We've been asked for a driverless, battery-electric container carrier for a port: an automated guided vehicle that shuttles boxes between quay cranes and yard cranes. The buyer is an integrator who will fit it to one terminal and run it with his own fleet software. Plan on 60 a year. Cranes put the boxes on and take them off at both ends of the trip. It carries one 20, 40 or 45 ft ISO 668 box, or two 20s: 65 t in all, no 20 over 32.5 t, goods up to 100 mm off the middle. It must sense which part of its deck is taken.

Fully laden it should do 6 m/s on the flat, pull away on a 2% slope and make an emergency stop from 6 m/s within 15 m. Its outermost corner has to turn inside a 12 m radius, and it must also move crabwise. The paving can be 80 mm out under one wheel. Keep it under 17 m long, 3.3 m wide with the wheels straight, and 35 t empty, with the box's underside no higher than 3 m. The yard is fenced, but ISO 3691-4 applies: touching something at either end must trip a stop at no more than 250 N. It works outdoors round the clock, in rain and salt.

The site has transponders in the paving, and charging stations of 750 V and 450 kW. Their plug comes in from the side, 1,450 mm up, is about 130 mm across and can be 150 mm off. The battery is to be 660 V nominal with 320 kW of peak power, to suit their other plant. I want two hours' work between charges, and another hour from ten minutes at a station. We have our own plate, welding, machining, paint and assembly shops, and the usual foundries, forges, gear cutters, moulders, hydraulics and electrical suppliers.

The designer's answer:

**What the load asks for**

With 65 t on board and an estimated 29 t empty, the vehicle stands at 94 t. Cranes serve both ends, so a lifting deck would only add weight and height. The box simply rests on the vehicle.

Four wheels then carry 23.5 t each. Eight smaller wheels would halve that, but would also double the knuckles, hubs and brakes. I stay with four 24.00-29 port tyres, 1,980 mm across, rated 33 t at 25 km/h and 36 t at 10 km/h. The wheelbase is 8,000 mm.

**A spine between the wheels**

A ladder frame would twist with the paving, but it would also let the container guides wander. I choose one closed spine, 1,090 mm wide and 610 mm high, of 9.5 mm S355. It is narrower than the gap between the tyres, so they can rise beside it. The hardest bending comes from a single 32.5 t, 20 ft box in the middle, if its weight spreads along its length: 159 kN × (4.0 − 1.51) m = 396 kN m. At a cable opening in the floor, 520 mm wide, the section modulus is about 5.0 million mm³, which gives 79 MPa. Its own load brings that to about 100 MPa, so a landing that doubles it stays well below yield. Fatigue isn't shown yet: the side channels have butt welds 1,125 mm from the middle, right at such an opening, and each such box brings about 73 MPa there. Their life has to be worked out before release.

At 60 a year, press tools for a frame this size don't pay. Plates are laser-cut, bent and welded. The floor and deck are spliced from five 2,850 mm lengths to suit our laser, and the side channels from seven that the brake can bend.

Eight outriggers carry the box's sides. Outriggers butted to the spine would bend its side plates, so eight 305 × 203 mm hollow sections run right through the spine, each joining a left and a right outrigger. Load rails and outrigger tops lie level at 2,650 mm.

Side guides stand 2,460 mm apart for a 2,438 mm box, and end guides 13,750 mm apart for a 13,716 mm one. The side guides lean back 145 mm to catch a swinging box. They are bolted on with four M24 each, because they will be hit and replaced.

Sixteen sprung posts sense the load. A box pushes them down 105 mm to flush, and they have 120 mm of travel, so it never stands on their stops.

**Keeping four wheels on bad paving**

A tyre gives about 3.3 kN/mm. With both axles fixed, 80 mm under one wheel takes 3.3 × 80 / 4 = 66 kN off an empty wheel that carries only 71 kN. One axle must therefore rock.

A free pivot fails the other way. In a laden turn at 0.07 g the rear axle would hold about 170 kN m of roll, plus 64 kN m from the off-centre goods. Over a 2 m track that adds 12 t to 23.5 t, before the vehicle leans and adds more.

So the front axle rocks 3° each way against laminated rubber springs of about 8,000 kN m/rad. These take roughly a third of the roll. The empty wheel still keeps about 24 kN on the 80 mm step. Both axles hang on trunnions in bronze-bushed pillow blocks, in line with the pinion, so the cardan shaft stays straight. The rear one rests on shimmed chocks.

**Drive, brakes and steering**

On a 2% slope, with 1.5% rolling resistance, I need 94 t × 9.81 × 0.035 = 32 kN. One motor per axle gives 700 N m rated and 1,100 N m peak. Through 41:6 in the differential and 4.67:1 in the hub, at 92% efficiency, each wheel gets just over 10.2 kN m rated. Four wheels pull 41 kN, and 65 kN at peak.

The hub reduction is there for the steering joint. At peak the half shaft carries 1,100 × 6.83 / 2 = 3,760 N m, within the joint's 4,000. With all the reduction in the axle it would carry about 17,500. The hub's two taper bearings straddle the tyre's middle plane.

Hubs and planet carriers are sand-cast ductile iron: 240 of each a year suits patterns, and casting saves much of the milling. Gears are hobbed or broached and hardened. Axle housings and knuckles are welded from S355 plate. The kingpin bores are machined after welding, because welding would pull them out of line.

Each wheel has a 40 kN m disc brake fed from accumulators. Parking brakes on the motor flanges close by spring, at a stand.

Both axles steer, 35° on the inner wheel. Each has two 130/70 mm cylinders: 22,700 mm² × 16 MPa = 363 kN, or about 80 kN m straight ahead and 54 kN m on lock, where the arms are shortest. I estimate that a laden axle asks 50 kN m at a stand.

**Battery, cabinets and ends**

The battery is the heaviest unit on board, so it hangs low in the middle. Twelve lithium-titanate modules of 110 V and 133 Ah, in two strings of six, hold 176 kWh at 660 V. I choose that chemistry for the ten-minute charge. An hour's work takes about 65 kWh by my estimate, and ten minutes at 450 kW brings 75.

Four closed cabinets sit between battery and wheels: power, inverters, hydraulics and control. The wall beside each wheel turns away by 5°, which keeps it over 50 mm from the steered tyre. The coolers draw air through their own gasketed windows, so salt air stays out of the cabinets.

Each end housing hangs on eight M20 and carries two laser scanners, lamps, stop buttons and a transponder antenna. The front one also has the charging funnel in its left side, 496 × 560 mm at its mouth.

A bumper on one rigid slide would jam when touched at a corner. Mine is a light beam pinned to two arms that slide independently. At the trip point, 15 mm in, each arm has 77 N of spring and 21 N of drag: 196 N together.

Motors, differentials, bearings, cylinders, calipers, modules, inverters and controllers are bought. Cables and hoses have their own lanes in the spine and hang in free loops at the axles. Stop buttons, bumpers and scanners feed a two-channel safety controller, which takes the torque off the motors, opens the contactors and applies the wheel brakes.

**Building and servicing it**

The spine is closed first, then outriggers, underframe and pedestals are welded on and the frame is painted. Side guides and posts follow. Axles are built up without their wheels and lifted under their pedestals, then motors and shafts. Cabinets and battery boxes go in wired. End housings, bumpers and wheels come last. In service the battery modules slide out sideways through top-hung doors, and a load detector lifts out upward after two bolts.

**Check against the brief**

- Payload 65 t: met by calculation for a single landing, with about 200 MPa against 355; the spine's fatigue life is open. A test at 1.1 times the load remains.
- Size: met. It is 15.09 m long and 2.98 m wide, with the box at 2.65 m. On full lock the tyres reach about 3.45 m across, so lanes must allow for that.
- Empty mass: met on the 29 t estimate. It could come out at 31.5 t, still under 35 t. To be weighed.
- Speed and slope: met. The gearing allows 7 m/s, and 41 kN stands against 32 kN. It isn't meant for 5% ramps.
- Emergency stop: 160 kN of braking gives 0.17 g, so 10.8 m from 6 m/s, or 12.6 m with 0.3 s of delay. Met by calculation, to be tested. From 7 m/s it takes about 17 m, so the safety controller must hold the vehicle to 6 m/s.
- Turning: met, with the outermost corner at 10.6 m. Crab steering is possible too.
- Uneven paving: missed in a laden turn, where the 80 mm step overloads the outer rear tyre (see below). Otherwise to be tested.
- Bumper: met by calculation across the vehicle's whole 2,980 mm, with 196 N at the trip in the middle. Wings that end at 1,320 mm from the middle would leave the outer 170 mm on each side bare, so they sweep out to the full width. At their tips one arm takes the push, and 98 × 1,400 / 2,190 = 63 N trips it. The added length weighs 23 N a side, but lies between the arm's roller and its shoe, so the drag doesn't grow. If the vehicle keeps moving, the force climbs to about 380 N at full stroke, so the bumper protects only at a creep. The scanners must do the rest. The upper one looks out some 0.8 m up, over anyone lying down, so a second one hangs under each end's floor and looks out below the bumper, some 190 mm up when empty and 140 mm laden. Its protective field reaches 4 m, of which 0.3 m lie behind the bumper's face. Wherever people can get in, the safety controller therefore holds the vehicle to 2.5 m/s, from which it stops laden in 1.8 + 0.8 = 2.6 m, delay included. To be tested.
- Sensing: to be tested. A post that comes up between two of a box's floor beams may stay up, so each place must be judged from several posts. A 45 takes more of the deck than a 40, so each end has a pair of posts under the 45's end sill, which can't miss them as floor beams can: their caps reach out to 6,863 mm from the middle, and the sill's outer edge stands between 6,841 and 6,875 mm. When centred, a 40 and two 20s press the same posts, so the fleet system must tell them apart.
- Charging: the 150 mm error is met by calculation, to be tested. Empty, the tyres sit down by some 20 mm, and laden by some 70 mm. A mouth 476 mm high at the plug's own height would have only about 2 mm in hand empty, and laden would take only about 100 mm from a plug that comes in high. So the mouth is 560 mm high, with its middle at 1,500 mm. Laden, with off-centre goods pressing that side down by some 10 mm more, it takes 280 − 65 − 30 = 185 mm from a high plug, which leaves 35 mm for tyre wear. Empty, it stands 30 mm above the plug and takes the same 185 mm from a low one. Two hours' work and the ten-minute charge are to be tested.
- Peak power: the two strings can pass 2 × 400 A × 660 V = 528 kW. How long the modules hold 320 kW is to be tested.
- Rain and salt: to be tested.

The weak spots are mine. The outer rear tyre reaches an estimated 32 t in a laden turn, and 35 t with off-centre goods, against 36 t; an empty mass of 31.5 t would add another 0.6 t. The 80 mm step under that tyre moves 71 − 24 = 47 kN, or 4.8 t, onto it as well, which makes about 40 t: too much. Either laden turns must be held below 0.07 g, by how much has to be worked out, or the tyre must be a stronger one. Even the 35 t holds only while the controller limits laden turns to 9 km/h, and to 7.5 km/h on lock. Faster, it could burst a tyre or tip over, so the safety controller holds every laden turn to these speeds and to 0.07 g. It reads the speed from both inverters, and each axle's angle from its two steering encoders, whose bus runs on to it from the vehicle controller. It stops the vehicle when a limit is passed or two readings disagree, and counts it as laden unless every post is up. To be tested. Steering on lock has only 8% in hand at 160 bar; 210 bar is the reserve, with 71 kN m. What a laden axle really asks has to be measured. Only a 45 ft box is held endways; the others rely on friction in a stop. With a nearly empty one, 160 kN on 33 t is about 0.5 g, more than wet steel holds, so holding these boxes is missed: the 20 and 40 ft places need sprung end stops that a longer box presses down. Where they stand has to be worked out, and how a stop that sinks can take the push: with a 36 t box and a friction of 0.1, 36 t × 9.81 × (0.25 − 0.1) = 53 kN.

**Open points**

The model below doesn't have the box stops yet.

- Holding up release: box stops for the 20 and 40 ft places.
- Holding up release: the outer rear tyre's load on the 80 mm step in a laden turn.
- Holding up release: the fatigue life of the spine's butt welds.

design.py (build123d, millimetres) builds the pieces and their assembly, and ends with product, the parts list, where each made piece names the folder of its shop programs. Its other words: bodies: what moves as one, the first standing still; joins: how the copies of a body hold; joints: a tree, each at 0 in the pose drawn; stops: copies that meet at the end of a range; loops: pins that close a linkage; couples: gears, screws, belts and cables; rolls: how it runs on the floor; springs: their two ends; cables: drawn only; order: each copy with the way it comes from, and how far; show: about six seconds of the product at work; along: threaded on before the wire is fixed; bends: pressed aside as the other moves; carries: the load of its use; yearly: how many are made in a year; spec: the ratings, loads, sizes and flows of such a product; drives: what moves each axis; tools: tool points with their payload. Part 1 of 7:

FILE: design.py
"""Battery-electric container terminal 65 t on two steered, driven axles. +x is the front."""
import math

from build123d import *


# Stock plate
T2, T3, T5, T6, T8, T10, T13, T16, T19 = 1.9, 3.04, 4.76, 6.35, 7.94, 9.53, 12.7, 15.88, 19.05
T25, T32, T38, T51, T76, T102 = 25.4, 31.75, 38.1, 50.8, 76.2, 101.6
PITCH = {4: 0.7, 5: 0.8, 6: 1, 8: 1.25, 10: 1.5, 12: 1.75, 16: 2, 20: 2.5, 24: 3}
CLEAR = {4: 4.5, 5: 5.5, 6: 6.6, 8: 9, 10: 11, 12: 13.5, 16: 17.5, 20: 22, 24: 26}
TIGHT, RUNNING, GRIP, LOCATE, SLIP = 0.08, 0.08, 0.03, 0.05, 0.25  # on the diameter: press fit, running fit, a bearing's seat, a close pilot, a large one
TUBE_WELD, TUBE_SLIDE = 2, 3                     # over a raw hollow section, which EN 10219 lets stray by 1: where it is welded in, and where it slides
GREASE_D, GREASE_THREAD, GREASE_GROOVE, GREASE_PORT = 7, (8, 1, 9), (5, 1.5), 4  # the bore and thread of a DIN 71412 nipple, and a bush's grooves

# Spine
SEGMENT, SEGMENTS = 2850, 5                      # five spliced lengths that fit the laser
SPINE_END = SEGMENT * SEGMENTS / 2
SPINE_HALF, SPINE_LOW, SPINE_TOP = 545, 2015, 2625
SPINE_BEND, SPINE_LIP, DECK_HALF = 40, 430, 480
BELLY, DECK = SPINE_LOW + T10, SPINE_TOP - T10
LOAD_PLANE = SPINE_TOP + T25
SEGMENT_X = [(k - 2) * SEGMENT for k in range(SEGMENTS)]
CHANNEL_SEAMS = (-SPINE_END, -5350, -3350, -1125, 1125, 3350, 5350, SPINE_END)  # lengths that the brake can bend
CHANNELS = [((a + b) / 2, b - a) for a, b in zip(CHANNEL_SEAMS, CHANNEL_SEAMS[1:])]
DUCT_X, DUCT = 1150, (300, 520)                  # cable openings in each floor length
RAIL_Y, RAIL_W = 462, T51
TREAD_SEAMS, TREAD_HALF, TREAD_GAP = (300, 2200, 3400, 5250), 415, 8
CHEQUER, CHEQUER_PAD, CHEQUER_HIGH, HAND_SLOT = 65, 48, 1.5, (110, 30)
EDGE_PAD, EDGE_PAD_Z = 12, 34                    # the chequer on a walkway's edge: so wide, and so far below its top
PAD_Z, LUG_X, LUG_Z, STRAP_X, STRAP_L = 2335, 1240, 2455, 1270, 290
BEAM_W, BEAM_H, BEAM_TOP = 203.2, 304.8, 2425    # HSS 12 x 8 x 1/4, right through the spine
BEAM_Z, BEAM_INSET = BEAM_TOP - BEAM_H / 2, 60

# Outriggers and guides
WIDE, NARROW = 950, 575
WIDE_X, NARROW_X = 2540, 4942
OUT_IN, OUT_RIB, OUT_FACE, OUT_LOW = 790, 1200, 1480, 2085
OUT_WALL = LOAD_PLANE - T16 - OUT_LOW - T6
BEAM_X = [x + s * (w / 2 - BEAM_INSET - BEAM_W / 2) for x, w in ((WIDE_X, WIDE), (NARROW_X, NARROW)) for s in (-1, 1)]
FRAME_W, FRAME_H, FRAME_Z = 300, 325, 2275
GUIDE_Y, END_GUIDE_X, END_GUIDE_Y = 1230, 6875, 370  # ISO 668: 2438 x 13716, with 22 and 34 of play
DIAPHRAGM_X = (1320, 2630, 3770, 4230, 5450, END_GUIDE_X + 10)  # the spine's last one holds the end guides' toes down
NUT_BLOCK = (220, 170)                           # welded to the outrigger's rib, under each pair of guide bolts
SIDE_FACE = [(0, T19), (0, 100), (145, 420), (245, 420)]
END_FACE = [(0, T13), (0, 155), (130, 460), (250, 460)]
WIDE_GUIDE, NARROW_GUIDE, END_GUIDE, GUIDE_BEND = 910, 540, 216, 22
GUIDE_BOLT_Y, GUIDE_BOLT_STEP = 65, 120          # two M24 at the toe of each end cell: a landing blow of 111 kN pulls each with 39 kN
GUIDE_STRIP = {"Side": 50, "End": 25}           # the raised wear strip along each edge of a guide's face
COVER_X, COVER_FACE, COVER_LOW = (2170, 5125), 1450, 2125

# Container posts: a container presses them down, and their sensors tell its length and place
POST, POST_OUT, POST_UP, POST_STROKE = 127, 80, 130, 120  # it goes 15 past flush, so that the container never stands on its stop
POST_X, BRACKET_HALF, BRACKET_OUT, BRACKET_H = (600, 6100), 185, 155, 325
END_POST_X = 6800                                # under the end sill of a 45 ft container
POST_ROD_X, POST_STOP, POST_BOLT = 125, (26, 4), 360
SENSOR_Z, SENSOR_D, SENSOR_L, SENSOR_GAP, FLAG_Y, FLAG_Z = -245, 18, 75, 4, 45, (-175, -80)
POST_SPRING = dict(wire=4, outer=36, active_coils=32, free_length=420, fitted_length=BRACKET_H - T10)
DETECTOR_LEAD = (-POST_ROD_X, 2200)              # where a load detector's lead crosses to the spine
DETECTOR_WELL = (302, 156)                       # the opening in the outrigger's top, through which the detector lifts out

# Underframe
CROSS_X, CROSS_LIP, CROSS_LOW, CROSS_TOP, CROSS_HALF = 1384, 1262, 1490, 1935, 1280
OUTER_X, OUTER_LOW, LIP_BUFFER_AT = 2881, 1715, (48, 1160)
WALK_IN, WALK_OUT, WALK_TOP, WALK_SEAM = 560, 1275, 1985, 1325
HANGER_Z, HANGER_BOLTS = 1800, (-520, -130)
RACK_X, RACK_TOP, BEARER_Y, BEARER = 1230, 575, 1160, (101.6, 50.8)
JOIST_Y, JOIST = (170, 500), (101.6, 152.4)      # four HSS 6 x 4 x 1/4 on edge: the battery sags 1.4, and its roofs close by 2 of their gap of 10
CROSS_RIB_Y, OUTER_RIB_Y, RACK_STOP_Y = (100, 600), 1200, 1130
BUFFER, BUFFER_Y, BUFFER_Z, BUFFER_BOLTS, BAY_LAMP = (90, 210, 185), 1165, 1606, (-60, 60), (1235, 1235)
BULKHEAD_X, MOTOR_PCD, MOTOR_L = 2620, 500, 800
COOLER, COOLER_Z, COOLER_BOLTS, COOLER_PORTS = (440, 420, 200), 1695, (476, 340), (-190, -100, 100)  # over each bulkhead's window
AERIAL_Y, AERIAL = 1000, (90, 45)                # the fleet radio's two aerials, under the walkways

# Cabinets and battery
CAB_W, CAB_D, CAB_H = 1445, 650, 1390
CAB_X, CAB_FACE, CAB_LOW = 2132, 1285, 495
CAB_TAPER, CAB_SHIM = 5, T6                      # the wall beside the wheel turns away, and stays 53 from the steered tyre
DOOR_H, DOOR_D, HINGE_X, LATCH_X, LATCH_Z, SILL = 1338, 22, 533, 455, 128, 66
PANEL_SPLIT, PANEL_X, SCREEN_Z, BUTTON_ROWS, BUTTON_STEP = 305, 508, 1145, (902, 814, 726), 112
PANEL_STOP, PANEL_SOCKET, PANEL_LOCK, HOLDER_AT = (615, 622), (435, 622), (470, 145), (500, 370)
PANEL_D, PANEL_LAP, SIDE_HINGE, SIDE_HINGE_Z = 75, T3 + 2, (120, 72), 205  # the panel door's deep side laps over the cabinet's wall
BEZEL, BEZEL_TAPER, GLASS, GLASS_DEPTH, SCREEN_CASE = (380, 320, 52), 24, (290, 232, 3), 15, (290, 250)
HOLDER, HOLDER_BAR, SWITCH_PLATE, BUTTON_RING, KNOB = (300, 200), 36, 58, 50, (42, 75)
GLAND_Z, GLAND_STEP, GLANDS, GLAND_D, LEAD_D = 1290, 60, 21, 48, 22
MOUNT_Y = -CAB_D + T3 + T10
JAMB, LINTEL, GASKET = 34, 38, (28, T25)         # behind the doors
PROP_L, PROP_BALL, PROP_STUD = 500, 10, (16, 33)  # a gas spring, shut; its ball, and how far that stands from its bracket's side and foot
PROP_LEAN = 12                                   # of the door's ball stud: half of what the spring swings against the door
EARTH_Y, CAB_EARTH_Z, BOX_EARTH_Z, DOOR_EARTH = 380, 1355, 625, (52, 140, 110)  # each door, cabinet and battery has its strap
# Chiller and oil cooler draw air through the cabinet's back and blow it out through its floor: the chiller's 0.65 m3/s pass its grilles at 6 m/s
INTAKE_RIM, INTAKE_H, OUTLET, OUTLET_Y, OUTLET_TOP = 30, 300, (440, 330), 215, 70
BOX_W, BOX_HALF, BOX_H, BOX_X = 1130, 1230, 1030, 570
BOX_HINGE_X, BOX_LATCH_X, BOX_BOLT, DOOR_TOP = 365, 225, (450, 1182), 48
TIER, MODULE, MODULE_Y, MODULE_BOLT_X = 325, (1040, 920, 255), 140, 440
TIERS = [T10 + k * TIER for k in range(3)]
BURST_D, BURST_AT, BURST_PCD = 100, [(-110, 480), (110, 480)], 138  # two vents in each box's end wall
DRAIN, BOX_DRAINS = (16, 1.5), [(x, s * y) for x, y in ((400, 70), (-540, 850)) for s in (-1, 1)]  # a drain's thread; under the exchanger and at the box's low side
BOARD, BOARD_T, BOARD_AT, SPACER = (200, 100), 2.4, (-430, 1080), 12
BOARD_HOLES = [(-95, -45), (15, -45), (95, -45), (95, 45), (-95, 45)]  # one stands between the terminals
BRANCHES = {  # each 24 V branch of the board: its fuse and its load, in A
    "front I/O": (10, 6.3), "rear I/O": (10, 6.3), "valves": (7.5, 5), "safety": (5, 3.7), "vehicle": (5, 3), "navigation": (5, 3), "radio": (2, 1), "panel": (2, 1),
}
BOARD_STUDS, BOARD_TERMINALS = [(-67, -40), (-83, -40)], {name: (-44 + 14 * k + 16 * (k > 3), -42) for k, name in enumerate(BRANCHES)}

# End housings and bumpers
NOSE_X, NOSE_HALF, CORNER_X, SIDE_Y, HOUSING_X = 7143, 882, 6413, 1438, 5150
HOUSING_TOP, HOUSING_LOW, FLOOR_Z, FLOOR_HALF = 1985, 485, 510, 1000
WALL_TOP = HOUSING_TOP - T6
CORNER_L = math.hypot(NOSE_X - CORNER_X, SIDE_Y - NOSE_HALF)
CORNER_TURN = math.degrees(math.atan2(SIDE_Y - NOSE_HALF, NOSE_X - CORNER_X))
SLOT_X, SLOT_LOW, SLOT_TOP = 6850, 650, 985
TROUGH_Z, TROUGH_HALF, TROUGH_RIM, WEB_Y = 1940, 510, 590, 460
SADDLE_X, SADDLE_BOLTS, HANGER_BAR = (5350, 7060), (-380, -280, 280, 380), 120
RUNG_X, RUNG_W, RUNG_H, RUNG_Z, RUNG_STEP = 5655, 555, 230, 460, 367
DIMPLE_X, DIMPLE_Z, DIMPLE_STEP = 5362, 955, 273
SKIRT_Z, SKIRT_PAD_X, SKIRT_PAD = 675, 5290, (200, 50)
FUNNEL_AT, FUNNEL, FUNNEL_BOLTS = (5832, 1500), (496, 560), (550, 480)  # 50 above the station's plug, because the tyres sit down by 20 to 80
BEACON_AT, STOP_AT, STOP_LEAD_Z = (317, 1605), (372, 1224), 1075  # along the corner plate, and high
LAMP_Y, LAMP_Z, LAMP, LAMP_SCREWS = 675, 824, (140, 110), (-88, 88)
LAMP_FRAME, LAMP_RECESS, LENS, LENS_Y = 7, 28, (104, 38, 10), (-25, 25)
SLOT_DIMPLE, DIMPLE_BACK, ROOF_OPENING, ROOF_OPENING_AT = (36, 150), (70, 180), (180, 340), (7020, 400)
SCANNER_Z, SCANNER, SCANNER_LOW, SCANNER_HEAD, HEAD_X = 860, (150, 160, 93), 822, (100, 46), 100
LOW_SCANNER, LOW_LEAD = (7130, 280), (7060, 60)  # the second scanner's back, from where it looks out 208 up; and its lead's way through the floor
# The scanner's guard is a beak of two wedges with a slit between them; x counts from the slot's wall
HOOD, LIP = [(375, 815), (160, 948), (0, 948), (0, 885)], [(0, 766), (0, 701), (175, 701), (377, 761)]
HOOD_HALF, LIP_HALF, SHELF_HALF_W, BEAK_HALF, BEAK_BEND, HOOD_HOLE = 240, 275, 248, 170, 8, (70, 200)  # the hole's size, and its way from the tip
SLIT_Z, SLIT_BACK, SLIT_GAP, HOOD_CHEEK_Y = (771, 810), 35, 110, 102
BEAK_SCREWS = [(s * 170, z) for s in (-1, 1) for z in (905, 742)]
GUARD_D, GUARD_WALL, GUARD_Y, GUARD_X, GUARD_CUT, GUARD_MITRE = 194, 4.5, 900, (5090, 6600), 400, 22.5
ANTENNA_X, ANTENNA_BOLTS, JUNCTION_AT = 5800, (400, 1200), (6400, 0)
FOOT_AT, FOOT_Z, FOOT_LEG = (6975, 370), 140, (152.4, 50.8)  # HSS 6 x 2 x 3/16
STAY_Y, STAY_Z, STAY, STAY_BEND = 510, 205, (38, 3), 76
BUMPER_X, BUMPER_HALF, BUMPER_Z, BUMPER, WING_OUT, BUMPER_BEND = 7545, 985, 422, (102, 228), 504.5, 2  # the wings reach the vehicle's full width
ARM, ARM_WALL, SLEEVE, SLEEVE_WALL, ARM_Y, BUMPER_STROKE = 80, 4, 120, 4, 700, 120
SLEEVE_X, SLEEVE_FLANGE, GLIDE_SCREWS, GLIDE_PLAY = (6730, 7200), (180, 150), (-28, 28), 2.4
ARM_Z, TAIL_X, SHOE_SCREWS, STOP_TUBE, BUMPER_STUD = FLOOR_Z - SLEEVE / 2, 6915, [(-19, 0), (19, 0)], (70, 4), 270
ARM_END, GLIDE_X = TAIL_X + T13 + T19, SLEEVE_X[1] - T19 / 2 - 3
BUMPER_PIN, PIN_HOLE, PIN_SLOT, PIN_X, SMALL_CIRCLIP = 16, 16.5, 30, BUMPER_X - BUMPER[0] / 2, (15.2, 1.1, 1)  # DIN 471 for 16
LUG_PLAY = 0.8                                   # of each arm between the beam's welded lugs
BUMPER_FLAG, SWITCH_X = 84, SLEEVE_X[0] - T10 - 12  # the sensor loses the flag after 15 of the stroke
SWITCH_Z = ARM_Z + BUMPER_FLAG / 2 + SENSOR_GAP
ROLLER, ROLLER_X, ROLLER_BRACKET = (50, 25), SLEEVE_X[1] + 32, (90, 80, 12)  # carries the arm at the sleeve's mouth
ROLLER_Z, ROLLER_PAD = -(ARM + ROLLER[0]) / 2, 40
# Each arm has 64 N of spring at home, and 21 N of drag with 316 N on its roller and 61 N on its shoe: the bumper trips at 196 N, where ISO 3691-4 allows 250 on a leg
BUMPER_SPRING = dict(wire=3.5, outer=59, active_coils=10, free_length=256, fitted_length=TAIL_X - SLEEVE_X[0])  # under five diameters long, it doesn't buckle

AXLE_X, TYRE_R, KINGPIN_Y, ROCK = 4000, 990, 680, 3
STEER_IN, STEER_OUT = 35, 31
AXLE_HALF, AXLE_INNER, AXLE_WALL_L, EAR_START, EAR_R, EAR_FLARE = 139, 175, 540, 210, 92, 20
AXLE_TOP, AXLE_FACE, PINION_FACE, PILOT = AXLE_INNER + T76, AXLE_HALF + T19, AXLE_HALF + T32, 5
BOWL_FACE = AXLE_FACE - PILOT + T38
BULK_Y, BOWL_D, BOWL_PCD, BOWL_BOLTS, DIFF_PCD, OIL_PLUG_X = 490, 400, 448, 12, 310, -60
TRUNNION_D, TRUNNION_BORE, SHOULDER_D, SHOULDER_L, BUSH_D, BUSH_FLANGE = 200, 140, 250, 25, 225, 8
BLOCK_X = (-PINION_FACE - SHOULDER_L - BUSH_FLANGE - 0.2, BOWL_FACE + SHOULDER_L + BUSH_FLANGE + 0.2)
BLOCK_R, BLOCK_FOOT, BLOCK_BOLTS, SEAT_Z, SEAT_HALF = 170, 70, (-275, -215, 215, 275), 380, 320
PEDESTAL_X, PEDESTAL_Y, PEDESTAL_H = 230, 280, BELLY - TYRE_R - SEAT_Z - T38
ROCK_STOP_Y, ROCK_STOP_D, CHOCK_W, CHOCK_BORE = 245, 90, 150, (26, 20)
ROCK_SPRING, ROCK_SPRING_X, ROCK_SPRING_BOLTS = (110, 150), 103, [(-100, -97), (100, -97)]  # two rubber stacks beside each buffer: 8000 kN m a radian
JACK_Z, JACK_L, HORN = 140, 140, (70, 190)       # a horn's width at its jack bolt and at the seat
KINGPIN_D, KINGPIN_BUSH, KINGPIN_HEAD, KINGPIN_PCD, KINGPIN_LIFT = 80, 95, (118, 12), 100, 0.3
FACING, LAND = 3, 75                             # the ears' thrust faces are milled after welding: so deep, and to so far from the kingpin
KINGPIN_COLLAR, KINGPIN_SHIM, BACKING = 120, 4.5, 12  # across bush flange, shim and backing washer; the thickness of the last two
KINGPIN_BORE = KINGPIN_D + 0.2                   # pressing the bush in closes it by 0.07, and 0.18 is left on the pin
KINGPIN_SEAL, TRUNNION_SEAL, THRUST_BEARING = 5, 8, (KINGPIN_D, 115, 28)  # ISO 104: 81216
UPPER_EAR_Z, LOWER_EAR_Z = AXLE_TOP - 2 * FACING + T10 + KINGPIN_SHIM + KINGPIN_LIFT, -AXLE_TOP - T10 - T51
THRUST_TOP = AXLE_INNER + FACING - BACKING
INNER_EAR_Z, INNER_EAR_HALF = (THRUST_TOP - THRUST_BEARING[2] + FACING - T51, T10 + 2 - 2 * FACING - AXLE_INNER), 140
KNUCKLE_TOP, CHEEK_X, CHEEK_DEPTH = UPPER_EAR_Z + T38, 120, 110
BRACKET_BOLTS, ENCODER_Z, ENCODER_SCREWS = [(-20, -165), (20, -165)], 92, [(-30, 0), (30, 0)]
CYLINDER_ARM, TIE_ARM, ANCHOR = (225, -20), (-280, -45), (300, 70)
CYLINDER_BORE, CYLINDER_ROD = 130, 70
LINK_D, LINK_SEAT, EYE_W, EYE_D, JAW_BLOCK, JAW_BLOCK_X, ANCHOR_BLOCK_X = 60, 63, 75, 100, (60, 140), 95, (60, 190)
LINK_Z, JAW_Z = LOWER_EAR_Z - T76 / 2, LOWER_EAR_Z - T76 - T25
JAW_BACK = 60                                    # the knuckle's jaw and its blocks end here, 19 short of the rim
CIRCLIP = (57, 2.15, 2)                          # DIN 471 for 60: the groove's diameter and width, the ring's thickness
TIE_HALF, TIE_D, TIE_BORE, ROD_END_L, TIE_THREAD, JAM_NUT = KINGPIN_Y + TIE_ARM[1], 60, 34, 110, 70, 18
PINION_X, MOTOR_FLANGE_X, CARDAN_PCD = -315, BULKHEAD_X + 85, 101.5  # ISO 7646 flange 120
SHAFT_D, SHAFT_SPLINE, FINAL_DRIVE = 60, (8, 46, 54, 9), 41 / 6  # ISO 14: 8 x 46 x 54, splines 9 wide
CROSS_Y, YOKE, CROSS_PIN = 48, (46, 66, 21), 28  # each cross of the double joint from the kingpin; a fork's inner and outer half width, and its ears' radius
PARKING_D, PARKING_T, PARKING_BORE = 440, 12, 75
SHAFT_BUSH, NEEDLE_BEARING, SHAFT_SEAL = (SHAFT_D, 65, 30), (SHAFT_D, 80, 28), (SHAFT_D, 80, 8)  # ISO 3547; NKS 60; DIN 3760
PLUNGE, SUN_CIRCLIP = 8, (51, 2.15, 2)           # room for the half shaft, which the joint pushes in by 4.7 on lock; DIN 471 for 54

# Wheel ends, outward from the kingpin
WALL_Y, WALL_HALF, SPIGOT_D, SPIGOT_L, SPINDLE_PCD, SPINDLE_FLANGE = 100, 150, 140, 8, 235, 22
SPINDLE_Y, SPINDLE_BORE, SPINDLE_FLANGE_D, RING_SEAT = WALL_Y + T76, 76, 270, (78, 18)
SPLINE_D, FLUTES, FLUTE_W, FLUTE_R = 162, 10, 19.05, 76  # the spindle's spline has round-bottomed flutes
SPINDLE_BOLTS, CARDAN_BOLTS = (12, 15), (8, 22.5)
# The brake's 160 kN go through two dowels, at 175 MPa of shear; the bolts only clamp, and its overhang pulls the outer ones with 43 kN
CALIPER_BOLTS, CALIPER_DOWELS, DOWEL, CALIPER_FOOT = [(x, s * z) for x, z in ((175, 81), (240, 170)) for s in (-1, 1)], [(185, -175), (185, 175)], (25, 70), 32
HUB_Y, SEAL_Y, INNER_Y, OUTER_Y, TYRE_Y, WHEEL_FACE, DRUM_Y = 220, 222, 238, 353, 320, 360, 396
INNER_BEARING, OUTER_BEARING, CONE_PLAY = (180, 280, 64), (170, 260, 57), 0.04  # ISO 355: 32036 and 32034; the cones slide on the spindle, f6
CARRIER_Y, CARRIER_T, RING_L, RETAINER_PCD = OUTER_Y + OUTER_BEARING[2], 31, 126, (300, 357)
COVER_Y, GEAR_W, SUN_W, PLANET_WASHER, END_FLOAT = 538, 55, 57, (60.2, 90, 3), 0.5
DISH, DISH_DEPTH, PAD_D, PAD_Z0, CAST_SLOPE = 352, 10, 92, 2, 0.75  # the cover's cast hollow, and the faced pad in it under each planet; how their sides lean
CARRIER_GAP, SUN_Y = GEAR_W + 2 * PLANET_WASHER[2] + END_FLOAT - PAD_Z0, COVER_Y - END_FLOAT - SUN_W
STUB_END, THRUST_PAD, DRAIN_Y = SUN_Y + SUN_W + 6.5, (30, 4, 12, 9), 515  # the pad's head and stem, each across and long
CHEEK_D, CHEEK_BORE, CHEEK_T, KEEPER = 316, 104, 12, (200, 300)
GEAR_Y, CHEEK_Y = COVER_Y - CARRIER_GAP + PLANET_WASHER[2] + END_FLOAT / 2, COVER_Y - CARRIER_GAP - CHEEK_T
CARRIER_POST, POST_ORBIT, POST_DRAFT, POST_SCREW_Y = (52, 84, 20), 123, 1.5, 22  # two M16 on each post hold 33 kN by friction, and its share of the peak torque is 21
O_RING, O_RING_GAP, CAP_WASHER = (380, 3.55), 2.8, 2  # ISO 3601, squeezed 21%; DIN 7603
REGISTER_D, DRUM_D, DRUM_BORE, PILOT_D, RING_D = 430, 428, 380, 388, 372  # the wheel passes the drum with 1.3 a side, and centres on the register
DRUM_PCD, DRUM_BOLTS, DRUM_HOLE, DRUM_THREAD = 408, 24, 14, 35  # 24 M12 hold 45 kN m by friction
DRUM_L, COVER_STEPS = COVER_Y + PILOT - DRUM_Y, ((364, 6), (330, 3))
HUB_D, HUB_FLANGE_D, HUB_FLANGE, HUB_BORE, WHEEL_PCD, WHEEL_BOLTS = 372, 560, 30, 236, 500, 16
DISC_D, DISC_T, DISC_BORE, DISC_PCD, DISC_BOLTS = 590, 18.2, 296, 330, 18
MODULE_M, SUN, PLANET, RING, BACKLASH, COUPLING_BACKLASH = 5, 18, 24, 66, 0.3, 0.05
ORBIT, HUB_RATIO = MODULE_M * (SUN + PLANET) / 2, 1 + RING / SUN
PLANET_PIN, PLANET_BORE, PIN_SEAT, CAGE_W = 60, 68, 20, 27
RIM_SEAT, RIM_WIDTH, RIM_FLANGE, LUGS = 736.6, 432, 914, 24  # rim 17.00/3.5-29
BEAD_GRIP = 2                                    # a side: the tyre's steel-cored beads on their seats

# Bought units on the cabinets' mounting plates: (width, depth, height), kg, form, what it is
UNITS = {
    "Power distribution unit": ((620, 330, 620), 92, "box", "DC distribution 750 V 800 A: fuses, service disconnect, two main contactors and two 800 A charge contactors, all with "
                                "mirror contacts, charge controller with pilot input and inlet voltage check, precharge, insulation monitor, control 24 V 3 A"),
    "Converter": ((300, 160, 380), 14, "finned", "DC/DC converter 750 V to 24 V 4 kW with fused outputs, one of 40 A, two of 20 A and three of 10 A"),
    "Buffer battery": ((330, 260, 240), 55, "box", "buffer battery 24 V 100 Ah with 100 A fuse"),
    "Chiller": ((620, 440, 380), 70, "fan", "battery chiller 750 V 8 kW with coolant pump, control 24 V 0.5 A and CAN; fan 0.65 m3/s, in at the back and out below, with grilles and gaskets, IP55"),
    "Traction inverter": ((480, 280, 760), 75, "finned", "traction inverter 750 V 350 A with two-channel safe torque off"),
    "Extinguisher": ((180, 190, 640), 18, "bottle", "CO2 extinguisher 5 kg with thermal release"),
    "Oil tank": ((520, 420, 440), 110, "fan", "oil tank 80 l, filled, with return filter, breather and air cooler, in at the back and out below, with grilles and gaskets, IP55"),
    "Pump unit": ((300, 320, 700), 170, "bottle", "axial piston pump 210 bar 210 l/min on a 750 V servo motor, 30 kW rated and 55 kW peak, with its drive, CAN and safe torque off"),
    "Valve block": ((520, 200, 220), 45, "box", "valve block 24 V 5 A: two proportional steering valves 110 l/min with locks and relief, two service brake valves that apply when dead, "
                    "parking release valves that vent after 6 s, pressure sensors"),
    "Accumulator": ((120, 130, 380), 14, "bottle", "bladder accumulator 3 l 330 bar"),
    "Vehicle controller": ((260, 110, 200), 3, "finned", "vehicle controller 24 V 2 A, four CAN buses"),
    "Safety controller": ((260, 130, 160), 2, "box", "two-channel safety controller 24 V 2 A, PL d, with monitored safe outputs in pairs"),
    "Navigation computer": ((340, 200, 240), 7, "finned", "navigation computer 24 V 3 A with gyro"),
    "Fleet radio": ((180, 90, 140), 1.5, "box", "fleet radio 24 V 1 A with two aerial sockets"),
}
CABINETS = {  # the signs of x and y, and each unit's place on the plate (x, middle height)
    "Power": (1, 1, [("Power distribution unit", -300, 800), ("Converter", 400, 930), ("Buffer battery", 400, 330), ("Chiller", -320, 260)]),
    "Drive": (1, -1, [("Traction inverter", -130, 690), ("Traction inverter", 410, 690), ("Extinguisher", -540, 500)]),
    "Hydraulic": (-1, -1, [("Oil tank", 370, 290), ("Pump unit", -480, 480), ("Valve block", 370, 980), ("Accumulator", -190, 330),
                           ("Accumulator", -10, 330), ("Accumulator", -190, 850), ("Accumulator", -10, 850)]),
    "Control": (-1, 1, [("Vehicle controller", -100, 1000), ("Safety controller", 260, 1000), ("Navigation computer", -100, 550), ("Fleet radio", 540, 550)]),
}


# ---- Sketch and feature helpers

def outline(points):
    """A face through (u, v) corners; (u, v, r) rounds that corner."""
    corners, spans = [Vector(*p[:2]) for p in points], []
    for k, (p, here) in enumerate(zip(points, corners)):
        back, on = (corners[k - 1] - here).normalized(), (corners[(k + 1) % len(points)] - here).normalized()
        if len(p) < 3:
            spans.append((here, None, here))
            continue
        half = math.acos(back.dot(on)) / 2
        reach = p[2] / math.tan(half)
        spans.append((here + back * reach, here + (back + on).normalized() * (p[2] / math.sin(half) - p[2]), here + on * reach))
    edges = []
    for (a, crown, b), (following, _, _) in zip(spans, spans[1:] + spans[:1]):
        if crown is not None:
            edges.append(Edge.make_three_point_arc(a, crown, b))
        if (following - b).length > 1e-6:
            edges.append(Edge.make_line(b, following))
    face = Face(Wire(edges))
    return face if face.normal_at().Z > 0 else -face


def faces_of(path, t, r):
    """Both faces of sheet bent along path with inner radius r; the metal lies to the left of the path."""
    ways = [(Vector(*b) - Vector(*a)).normalized() for a, b in zip(path, path[1:])]
    near, far = [], []
    for p, a, b in zip(path, ways[:1] + ways, ways + ways[-1:]):
        q = Vector(*p) + Vector(-a.Y - b.Y, a.X + b.X) * (t / (1 + a.dot(b)))
        turn = a.cross(b).Z
        near.append(p if abs(turn) < 1e-9 else (*p, r + t * (turn > 0)))
        far.append((q.X, q.Y) if abs(turn) < 1e-9 else (q.X, q.Y, r + t * (turn < 0)))
    return near, far


def folded(path, t, r):
    """The section of bent sheet."""
    near, far = faces_of(path, t, r)
    return outline(near + far[::-1])


def oblong(w, h, r=None, at=(0, 0)):
    return outline([(at[0] + u * w / 2, at[1] + v * h / 2, *([r] if r else [])) for u, v in ((-1, -1), (1, -1), (1, 1), (-1, 1))])


def hollow(w, h, wall):
    """A hollow section, with corners of twice the wall."""
    return Face(oblong(w, h, 2 * wall).outer_wire(), [oblong(w - 2 * wall, h - 2 * wall, wall).outer_wire()])


def disc(d, at=(0, 0)):
    return Face(Wire.make_circle(d / 2, Plane((*at, 0))))


def polar(r, degrees):
    return r * math.cos(math.radians(degrees)), r * math.sin(math.radians(degrees))


def hexagon(across_flats, *r):
    return outline([(*polar(across_flats / math.sqrt(3), 60 * k), *r) for k in range(6)])


def circle_of(pcd, count, start=0):
    return [polar(pcd / 2, start + 360 * k / count) for k in range(count)]


def corners_of(w, h, at=(0, 0)):
    return [(at[0] + u * w / 2, at[1] + v * h / 2) for u in (-1, 1) for v in (-1, 1)]


def both_sides(half):
    """An outline that is symmetric about u = 0, from its half."""
    return half + [(-p[0], *p[1:]) for p in half[::-1] if p[0]]


def cut(plane, faces, depth=200):
    """Cuts the faces through what lies within depth of the plane."""
    extrude([plane * f for f in faces], depth, both=True, mode=Mode.SUBTRACT)


def holes(plane, points, d, depth=200):
    cut(plane, [disc(d, p) for p in points], depth)


def tapped(plane, points, d, depth):
    """Blind threads below the plane, drilled three pitches deeper."""
    core, floor = (d - PITCH[d]) / 2, -depth - 3 * PITCH[d]
    section = Plane.XZ * outline([(0, 0), (0, floor - 0.6 * core), (core, floor), (core, -depth), (d / 2, -depth), (d / 2, 0)])
    add([plane * Pos(*p) * Solid.revolve(section, 360, Axis.Z) for p in points], mode=Mode.SUBTRACT)


def grease_way(plane, depth):
    """A nipple's thread below the plane, and the drilled way behind it."""
    (d, _, length), r = GREASE_THREAD, GREASE_D / 2
    add(plane * Solid.revolve(turned([(0, 1), (0, -depth - 0.6 * r), (r, -depth), (r, -length), (d / 2, -length), (d / 2, 1)]), 360, Axis.Z), mode=Mode.SUBTRACT)


def chequer(plane, t, length, rows, clear=(), wide=CHEQUER_PAD):
    columns, foot = int((length - 50) // CHEQUER), oblong(CHEQUER_PAD + 2 * CHEQUER_HIGH, wide + 2 * CHEQUER_HIGH)
    pad = Solid.make_loft([foot.outer_wire(), (Pos(0, 0, CHEQUER_HIGH) * oblong(CHEQUER_PAD, wide)).outer_wire()], True)
    cells = [((i - (columns - 1) / 2) * CHEQUER, (j - (rows - 1) / 2) * CHEQUER) for i in range(columns) for j in range(rows) if (i + j) % 2 == 0]
    cells = [(u, v) for u, v in cells if all(max(abs(u - x) - w / 2, abs(v - y) - h / 2) > 0.6 * CHEQUER for (x, y), (w, h) in clear)]
    add([plane * Pos(u, v) * pad for u, v in cells])
    add([plane * Pos(u, v, -t) * pad for u, v in cells], mode=Mode.SUBTRACT)


def turned(profile):
    """A half section of (r, z) corners, to revolve about z."""
    return Plane.XZ * outline(profile)


def flanks(teeth, thin, root, tip, start=0):
    """Each involute flank of a 20 degree gear as points, counter-clockwise; thin comes off each tooth."""
    pitch, angle = MODULE_M * teeth / 2, math.radians(20)
    base = pitch * math.cos(angle)
    involute = lambda a: math.tan(a) - a
    half = lambda r: math.degrees((math.pi * MODULE_M / 2 - thin) / (2 * pitch) + involute(angle) - involute(math.acos(min(1, base / r))))
    low = max(base, pitch - root)
    radii = [low + (pitch + tip - low) * (k / 5) ** 1.5 for k in range(6)]
    return [[polar(r, start + 360 * k / teeth + side * half(r)) for r in radii[::-side]] for k in range(teeth) for side in (-1, 1)]


def gear(teeth, backlash=BACKLASH):
    """The section of a hobbed gear with a tooth on +x; its roots are the curve that the hob's rounded tip leaves."""
    pitch, nose, angle = MODULE_M * teeth / 2, 0.2 * MODULE_M, math.radians(20)
    depth = 1.25 * MODULE_M - nose
    land = math.pi * MODULE_M / 4 + backlash / 2 - depth * math.tan(angle) - nose / math.cos(angle)
    root = [(Vector(pitch - depth, -s) + Vector(-depth, -s).normalized() * nose).rotate(Axis.Z, 180 / teeth + math.degrees((s - land) / pitch)) for s in (0, 1, 2.5, 5, 8, 14, 20)[:5 + 2 * (teeth > 40)]]
    flank = root + [Vector(*p) for p in flanks(teeth, backlash, 0.45 * MODULE_M, MODULE_M)[1][::-1]]
    sides = [[Vector(p.X, s * p.Y).rotate(Axis.Z, 360 * k / teeth) for p in flank[::-s]] for k in range(teeth) for s in (-1, 1)]
    arc = lambda a, b: Edge.make_three_point_arc(a, (a + b).normalized() * a.length, b)
    return Face(Wire([edge for side, following in zip(sides, sides[1:] + sides[:1]) for edge in (Edge.make_spline(side), arc(side[-1], following[0]))]))


def ring_teeth():
    """The ring gear's opening, with a tooth on +x."""
    return [p for side in flanks(RING, -BACKLASH, 0.85 * MODULE_M, 1.25 * MODULE_M, 180 / RING) for p in (side[0], side[2], side[3], side[5])]


def shaft_spline(play=0.0):
    """The straight-sided spline of the drive shafts, with a tooth on +x."""
    count, minor, major, wide = SHAFT_SPLINE
    teeth = [Rot(0, 0, 360 * k / count) * oblong(major / 2, wide - play, at=(major / 2, 0)) for k in range(count)]
    return ((disc(minor - play) + teeth) & disc(major - play)).face()


def spindle_spline(play=0.0):
    """The spindle's section under the ring carrier, or with play the carrier's opening; a flute lies on +x."""
    flute = (disc(FLUTE_W - play, (FLUTE_R, 0)) + oblong(30, FLUTE_W - play, at=(FLUTE_R + 15, 0))).face()
    return (disc(SPLINE_D + play) - [Rot(0, 0, 360 * k / FLUTES) * flute for k in range(FLUTES)]).face()


# ---- Spine

def beam_opening(x, z):
    """The cross beam rests on its lower edge."""
    return oblong(BEAM_W + TUBE_SLIDE, BEAM_H + TUBE_SLIDE, 2 * T6, (x, z + TUBE_SLIDE / 2))


def spine_channel(x, length):
    """The length of the left side channel whose middle is at x; turned round, it serves on the right."""
    high, lip = SPINE_TOP - SPINE_LOW, SPINE_LIP - SPINE_HALF
    here = lambda points: [(u - x, v - SPINE_LOW) for u, v in points if abs(u - x) < length / 2]
    with BuildPart() as p:
        extrude(Plane.YZ * folded([(lip, 0), (0, 0), (0, high), (lip, high)], T10, SPINE_BEND), length / 2, both=True)
        if beams := here([(s * u, BEAM_Z) for u in BEAM_X for s in (-1, 1)]):
            cut(Plane.XZ, [beam_opening(*at) for at in beams], 20)
        if sensors := here([(s * u + POST_ROD_X, SPINE_TOP + SENSOR_Z) for u in (*POST_X, END_POST_X) for s in (-1, 1)]):
            holes(Plane.XZ, sensors, SENSOR_D, 20)
        if leads := here([(s * WIDE_X + DETECTOR_LEAD[0], DETECTOR_LEAD[1]) for s in (-1, 1)]):
            holes(Plane.XZ, leads, 30, 20)
    return p.part


def make_spine_channel_a():
    return spine_channel(*CHANNELS[0])


def make_spine_channel_b():
    return spine_channel(*CHANNELS[1])


def make_spine_channel_c():
    return spine_channel(*CHANNELS[2])


def make_spine_channel_d():
    return spine_channel(*CHANNELS[3])


def make_spine_channel_e():
    return spine_channel(*CHANNELS[4])


def make_spine_channel_f():
    return spine_channel(*CHANNELS[5])


def make_spine_channel_g():
    return spine_channel(*CHANNELS[6])


def make_spine_floor():
    with BuildPart() as p:
        extrude(oblong(SEGMENT, 2 * DECK_HALF), T10)
        cut(Plane.XY, [oblong(*DUCT, 50, (x, 0)) for x in (-DUCT_X, 0, DUCT_X)])
    return p.part


def make_spine_deck():
    with BuildPart() as p:
        extrude(oblong(SEGMENT, 2 * DECK_HALF), -T10)
    return p.part


def make_diaphragm():
    """Its two lower openings are the cable ways. The pedestal bears on the legs outside them."""
    half, high = SPINE_HALF - T10, DECK - BELLY - 2 * T10
    with BuildPart() as p:
        extrude(Plane.YZ * outline(both_sides([(half - 60, 0), (half, 60), (half, high - 60), (half - 60, high)])), T13 / 2, both=True)
        cut(Plane.YZ, [oblong(256, 150, 15, (s * 146, 15)) for s in (-1, 1)] + [oblong(560, 240, 110, (0, 330))])
    return p.part


def make_spine_end():
    with BuildPart() as p:
        extrude(Plane.YZ * oblong(2 * SPINE_HALF + 12, SPINE_TOP - SPINE_LOW + 6, 60), T13)
    return p.part


def make_deck_end():
    with BuildPart() as p:
        extrude(oblong(SPINE_END - END_GUIDE_X, 2 * SPINE_LIP - 2), T10)
    return p.part


def make_load_rail():
    with BuildPart() as p:
        Box(2 * END_GUIDE_X / SEGMENTS, RAIL_W, T25)
    return p.part


def tread(length):
    slots = corners_of(length - 220, 560)
    with BuildPart() as p:
        extrude(oblong(length - TREAD_GAP, 2 * TREAD_HALF), T3)
        cut(Plane.XY, [oblong(*HAND_SLOT, 14, at) for at in slots])
        chequer(Plane.XY.offset(T3), T3, length, 11, [(at, HAND_SLOT) for at in slots])
    return p.part


TREAD_EDGES = (-TREAD_SEAMS[0], *TREAD_SEAMS, END_GUIDE_X)


def make_tread_panel_a():
    return tread(TREAD_EDGES[1] - TREAD_EDGES[0])


def make_tread_panel_b():
    return tread(TREAD_EDGES[2] - TREAD_EDGES[1])


def make_tread_panel_c():
    return tread(TREAD_EDGES[3] - TREAD_EDGES[2])


def make_tread_panel_d():
    return tread(TREAD_EDGES[4] - TREAD_EDGES[3])


def make_tread_panel_e():
    return tread(TREAD_EDGES[5] - TREAD_EDGES[4])


def make_spine_pad():
    with BuildPart() as p:
        extrude(Plane.XZ * oblong(180, 150, 4), -T19)
    return p.part


def make_spine_lug():
    with BuildPart() as p:
        extrude(Plane.YZ * outline([(0, 0), (25, 0), (80, 55), (80, 90), (0, 90)]), T102 / 2, both=True)
    return p.part


def make_corner_strap():
    with BuildPart() as p:
        extrude(Plane.YZ * folded([(0, 120), (0, 0), (SPINE_LIP - SPINE_HALF, 0)], T13, SPINE_BEND + T10), STRAP_L / 2, both=True)
    return p.part


def make_cross_beam():
    with BuildPart() as p:
        extrude(Plane.XZ * hollow(BEAM_W, BEAM_H, T6), OUT_RIB - T13 / 2, both=True)
    return p.part

# ---- Outriggers, about the middle of their rib at the underside

def outrigger_shell(width):
    back, beam = OUT_IN - OUT_RIB, width / 2 - BEAM_INSET - BEAM_W / 2
    with BuildPart() as p:
        extrude(folded([(-width / 2, -T13 / 2), (-width / 2, back), (width / 2, back), (width / 2, -T13 / 2)], T6, 10), OUT_WALL)
        cut(Plane.XZ.offset(-back), [beam_opening(s * beam, BEAM_Z - OUT_LOW - T6) for s in (-1, 1)], 20)
        if width == WIDE:
            holes(Plane.XZ.offset(-back), [(DETECTOR_LEAD[0], DETECTOR_LEAD[1] - OUT_LOW - T6)], 30, 20)
    return p.part


def outrigger_nose(width):
    face = OUT_FACE - OUT_RIB
    with BuildPart() as p:
        extrude(folded([(width / 2, T13 / 2), (width / 2, face), (-width / 2, face), (-width / 2, T13 / 2)], T6, 10), OUT_WALL)
    return p.part


def outrigger_rib(width):
    with BuildPart() as p:
        extrude(Plane.XZ * oblong(width + 10, OUT_WALL, at=(0, OUT_WALL / 2)), T13 / 2, both=True)
        if width == WIDE:  # takes the load detector's sensor and lead
            holes(Plane.XZ, [(-POST_ROD_X, SPINE_TOP + SENSOR_Z - OUT_LOW - T6)], SENSOR_D)
            holes(Plane.XZ, [(DETECTOR_LEAD[0], DETECTOR_LEAD[1] - OUT_LOW - T6)], 30)
    return p.part


def outrigger_plan(width):
    return oblong(width + 4, OUT_FACE - OUT_IN + 4, 8, (0, (OUT_FACE + OUT_IN) / 2 - OUT_RIB))


def end_cells(length, cells):
    """The middles of a guide's first and last cell."""
    return [s * (length - T10 - 8) * (cells - 1) / (2 * cells) for s in (-1, 1)]


def guide_bolts(length, cells):
    return [(x + s * GUIDE_BOLT_STEP / 2, GUIDE_BOLT_Y) for x in end_cells(length, cells) for s in (-1, 1)]


def outrigger_top(width, guide, cells):
    with BuildPart() as p:
        extrude(outrigger_plan(width), T16)
        holes(Plane.XY, [(x, y + GUIDE_Y - OUT_RIB) for x, y in guide_bolts(guide, cells)], CLEAR[24])
        if width == WIDE:
            cut(Plane.XY, [oblong(*DETECTOR_WELL, 8, (0, -T13 / 2 - POST_OUT))])
    return p.part


def make_nut_block():
    """Leads the guide's pull into the rib; its tail bears under the outrigger's top."""
    long, deep = NUT_BLOCK
    with BuildPart() as p:
        extrude(oblong(long, deep, at=(0, (T13 + deep) / 2)), -T25)
        holes(Plane.XY, [(s * GUIDE_BOLT_STEP / 2, GUIDE_Y + GUIDE_BOLT_Y - OUT_RIB) for s in (-1, 1)], 24)
    return p.part


def outrigger_floor(width):
    with BuildPart() as p:
        extrude(outrigger_plan(width), T6)
        if width == WIDE:  # one opening under the load detector, and one in the overhang for a hand to reach its sensor, nut and plug
            cut(Plane.XY, [oblong(400, 270, 10, (0, -140)), oblong(400, 200, 30, (0, 145))])
        holes(Plane.XY, [(0, -350)] + [(0, 140)] * (width != WIDE), 20)  # drains
    return p.part


def make_wide_outrigger_shell():
    return outrigger_shell(WIDE)


def make_narrow_outrigger_shell():
    return outrigger_shell(NARROW)


def make_wide_outrigger_nose():
    return outrigger_nose(WIDE)


def make_narrow_outrigger_nose():
    return outrigger_nose(NARROW)


def make_wide_outrigger_rib():
    return outrigger_rib(WIDE)


def make_narrow_outrigger_rib():
    return outrigger_rib(NARROW)


def make_wide_outrigger_top():
    return outrigger_top(WIDE, WIDE_GUIDE, 4)


def make_narrow_outrigger_top():
    return outrigger_top(NARROW, NARROW_GUIDE, 2)


def make_wide_outrigger_floor():
    return outrigger_floor(WIDE)


def make_narrow_outrigger_floor():
    return outrigger_floor(NARROW)


def make_face_frame():
    with BuildPart() as p:
        extrude(Plane.XZ * oblong(FRAME_W, FRAME_H, 12), -T10)
        cut(Plane.XZ, [oblong(FRAME_W - 32, FRAME_H - 32, 6)])
    return p.part


def make_wheel_cover():
    """Roof and skirt between two outriggers, notched for their ribs."""
    start, end = WIDE_X + WIDE / 2, NARROW_X - NARROW / 2
    with BuildPart() as p:
        extrude(Plane.YZ * folded([(COVER_FACE, COVER_LOW - BEAM_TOP), (COVER_FACE, T5), (OUT_IN - 1, T5)], T5, 8), (end - start) / 2, both=True)
        cut(Plane.XY, [oblong(14, T13 + 2, at=(s * (end - start) / 2, OUT_RIB)) for s in (-1, 1)], 10)
        chequer(Plane((0, (COVER_FACE + OUT_IN) / 2, T5)), T5, end - start, 9)
        chequer(Plane((0, COVER_FACE, (COVER_LOW - BEAM_TOP) / 2 - 6), (1, 0, 0), (0, 1, 0)), T5, end - start, 4)
    return p.part


def make_beam_cover():
    with BuildPart() as p:
        extrude(oblong(COVER_X[1] - COVER_X[0], OUT_IN - SPINE_HALF - 2), T5)
        chequer(Plane.XY.offset(T5), T5, COVER_X[1] - COVER_X[0], 3)
    return p.part


def make_beam_cover_end():
    """On the outer beams' sides, between spine and outrigger."""
    with BuildPart() as p:
        extrude(oblong(BEAM_H - 4 * T6, OUT_IN - SPINE_HALF - 6), T3)
        chequer(Plane.XY.offset(T3), T3, BEAM_H - 4 * T6, 3)
    return p.part


# ---- Container guides, about the foot of their face, +y away from the container

def under_strips(path):
    """The line of a guide's face plate, from its top down."""
    return [q[:2] for q in faces_of(path[::-1], T10, GUIDE_BEND)[1]]


def guide_face(path, length):
    with BuildPart() as p:
        extrude(Plane.YZ * folded(under_strips(path), T10, GUIDE_BEND), length / 2, both=True)
    return p.part


def guide_strip(path, wide):
    with BuildPart() as p:
        extrude(Plane.YZ * folded(path[::-1], T10, GUIDE_BEND + T10), wide / 2, both=True)
    return p.part


def guide_rib(path):
    inside = faces_of(under_strips(path), T10, GUIDE_BEND)[1]
    back = path[-1][0] - 8
    with BuildPart() as p:
        extrude(Plane.YZ * outline([(back, path[0][1]), (back, inside[0][1]), *inside[1:]]), T10 / 2, both=True)
    return p.part


def guide_base(length, path, cells):
    depth, thick = path[-1][0], path[0][1]
    with BuildPart() as p:
        extrude(oblong(length + 10, depth, 5, (0, depth / 2)), thick)
        if cells:
            holes(Plane.XY, guide_bolts(length, cells), CLEAR[24])
    return p.part


def make_wide_guide_face():
    return guide_face(SIDE_FACE, WIDE_GUIDE)


def make_narrow_guide_face():
    return guide_face(SIDE_FACE, NARROW_GUIDE)


def make_end_guide_face():
    return guide_face(END_FACE, END_GUIDE)


def make_side_guide_strip():
    return guide_strip(SIDE_FACE, GUIDE_STRIP["Side"])


def make_end_guide_strip():
    return guide_strip(END_FACE, GUIDE_STRIP["End"])


def make_side_guide_rib():
    return guide_rib(SIDE_FACE)


def make_end_guide_rib():
    return guide_rib(END_FACE)


def make_wide_guide_base():
    return guide_base(WIDE_GUIDE, SIDE_FACE, 4)


def make_narrow_guide_base():
    return guide_base(NARROW_GUIDE, SIDE_FACE, 2)


def make_end_guide_base():
    return guide_base(END_GUIDE, END_FACE, 0)


def make_end_guide_back():
    high = END_FACE[-1][1] - 2 * T10 - T13
    with BuildPart() as p:
        extrude(Plane.XZ * oblong(END_GUIDE - 8, high, at=(0, high / 2)), -T6)
    return p.part


# ---- Container posts, about the wall that carries them, at the spine's top

POST_RODS = [(-POST_ROD_X, POST_OUT), (POST_ROD_X, POST_OUT)]


def post_plate(back, rod_hole, t):
    with BuildPart() as p:
        extrude(outline(both_sides([(BRACKET_HALF, back), (BRACKET_HALF, BRACKET_OUT), (130, BRACKET_OUT), (60, BRACKET_OUT + 38, 120)])), t)
        cut(Plane.XY, [oblong(POST + TUBE_SLIDE, POST + TUBE_SLIDE, 2 * T5, (0, POST_OUT))])
        holes(Plane.XY, POST_RODS, rod_hole)
    return p.part


def make_post_top_plate():
    return post_plate(-55, CLEAR[12], T10)


def make_post_bottom_plate():
    return post_plate(2, 12, T13)


def make_detector_foot():
    """A load detector's bottom plate, which is welded in."""
    return post_plate(0, 12, T13)


def make_detector_ledge():
    """On each cheek, it carries the detector's plate and lets the collar pass."""
    cheek, notch = BRACKET_HALF - T10 - 5, DETECTOR_WELL[0] / 2 + 1
    half = [(105, POST_OUT - 5), (notch, 40)]
    with BuildPart() as p:
        extrude(outline([(cheek, -POST_OUT), (cheek, POST_OUT - 5), *half, *[(x, -y) for x, y in half[::-1]], (105, -POST_OUT)]), T10 / 2, both=True)
    return p.part


def make_detector_plate():
    """Lies in the outrigger's top. With its two bolts out, plate, post and spring lift out from above."""
    with BuildPart() as p:
        extrude(oblong(*(size - 2 for size in DETECTOR_WELL), 8, (0, POST_OUT)), T16)
        cut(Plane.XY, [oblong(POST + TUBE_SLIDE, POST + TUBE_SLIDE, 2 * T5, (0, POST_OUT))])
        holes(Plane.XY, POST_RODS, CLEAR[12])
    return p.part


def make_post_cheek():
    with BuildPart() as p:
        extrude(Plane.YZ * oblong(BRACKET_OUT, BRACKET_H, at=(BRACKET_OUT / 2, -BRACKET_H / 2)), T10 / 2, both=True)
    return p.part


def make_post():
    with BuildPart() as p:
        extrude(hollow(POST, POST, T5), -(POST_UP - T6 + BRACKET_H + T13 + 4))
    return p.part


def make_post_cap():
    with BuildPart() as p:
        extrude(oblong(POST, POST, 2 * T5), T6)
    return p.part


def make_post_collar():
    """It is held against the inner face of the post for welding."""
    with BuildPart() as p:
        extrude(outline(both_sides([(85, 4 - POST_OUT, 10), (POST_ROD_X + 24, -24, 10), (POST_ROD_X + 24, 24, 10), (85, POST_OUT - 4, 10)])), -T10)
        cut(Plane.XY, [oblong(POST + TUBE_WELD, POST + TUBE_WELD, 2 * T5, (0, TUBE_WELD / 2))])
        holes(Plane.XY, [(x, 0) for x, _ in POST_RODS], 15)
    return p.part


def make_post_flag():
    """Stands before the sensor from 70 of the stroke to its end."""
    with BuildPart() as p:
        extrude(Plane.XZ * outline([(POST / 2, FLAG_Z[0]), (POST_ROD_X + 20, FLAG_Z[0]), (POST_ROD_X + 20, FLAG_Z[1]), (POST / 2, FLAG_Z[1])]), -T6)
    return p.part


def make_post_stop():
    """One round each bolt. The one inside the spring is its mandrel, and its seam is dressed flush for the spring's seat."""
    with BuildPart() as p:
        with BuildSketch():
            Circle(POST_STOP[0] / 2)
            Circle(POST_STOP[0] / 2 - POST_STOP[1], mode=Mode.SUBTRACT)
        extrude(amount=POST_STROKE + T10 - BRACKET_H)
    return p.part


def coil_spring(spring):
    with BuildPart() as p:
        with BuildSketch():
            Circle(spring["outer"] / 2)
            Circle(spring["outer"] / 2 - spring["wire"], mode=Mode.SUBTRACT)
        extrude(amount=spring["fitted_length"])
    return p.part


def make_post_bolt():
    with BuildPart() as p:
        extrude(hexagon(18), 7.5)
        extrude(disc(12), -POST_BOLT)
    return p.part


def make_post_spring():
    return coil_spring(POST_SPRING)


def make_proximity_sensor():
    """Its face is at z = 0, its plug at the top."""
    with BuildPart() as p:
        revolve(turned([(0, 0), (SENSOR_D / 2, 0), (SENSOR_D / 2, SENSOR_L), (6, SENSOR_L), (6, SENSOR_L + 12), (0, SENSOR_L + 12)]))
    return p.part


def hex_nut(d, across, high):
    with BuildPart() as p:
        extrude(hexagon(across), high)
        holes(Plane.XY, [(0, 0)], d)
    return p.part


# ---- Underframe

CROSS_WAYS = [(s * 330, 1790) for s in (-1, 1)]   # cable ways from the battery


def make_cross_channel():
    lip = CROSS_LIP - CROSS_X
    with BuildPart() as p:
        extrude(Plane.XZ * folded([(lip, CROSS_LOW), (0, CROSS_LOW), (0, CROSS_TOP), (lip, CROSS_TOP)], T8, 16), CROSS_HALF, both=True)
        cut(Plane.YZ, [oblong(360, 130, 60, at) for at in CROSS_WAYS], 12)
        holes(Plane.YZ, [(s * BUFFER_Y + u, BUFFER_Z) for s in (-1, 1) for u in BUFFER_BOLTS], CLEAR[16], 12)
    return p.part


def make_cross_rib():
    """Carries the battery's weight from the channel's lower lip to its upper one."""
    lip, low, top = CROSS_LIP - CROSS_X, CROSS_LOW + T8, CROSS_TOP - T8
    with BuildPart() as p:
        extrude(Plane.XZ * outline([(lip, low), (-T8 - 20, low), (-T8, low + 20), (-T8, top - 20), (-T8 - 20, top), (lip, top)]), T10 / 2, both=True)
    return p.part


def make_cross_saddle():
    with BuildPart() as p:
        extrude(Plane.YZ * oblong(2 * SPINE_LIP - 20, BELLY - CROSS_TOP, at=(0, (BELLY - CROSS_TOP) / 2)), T19 / 2, both=True)
    return p.part
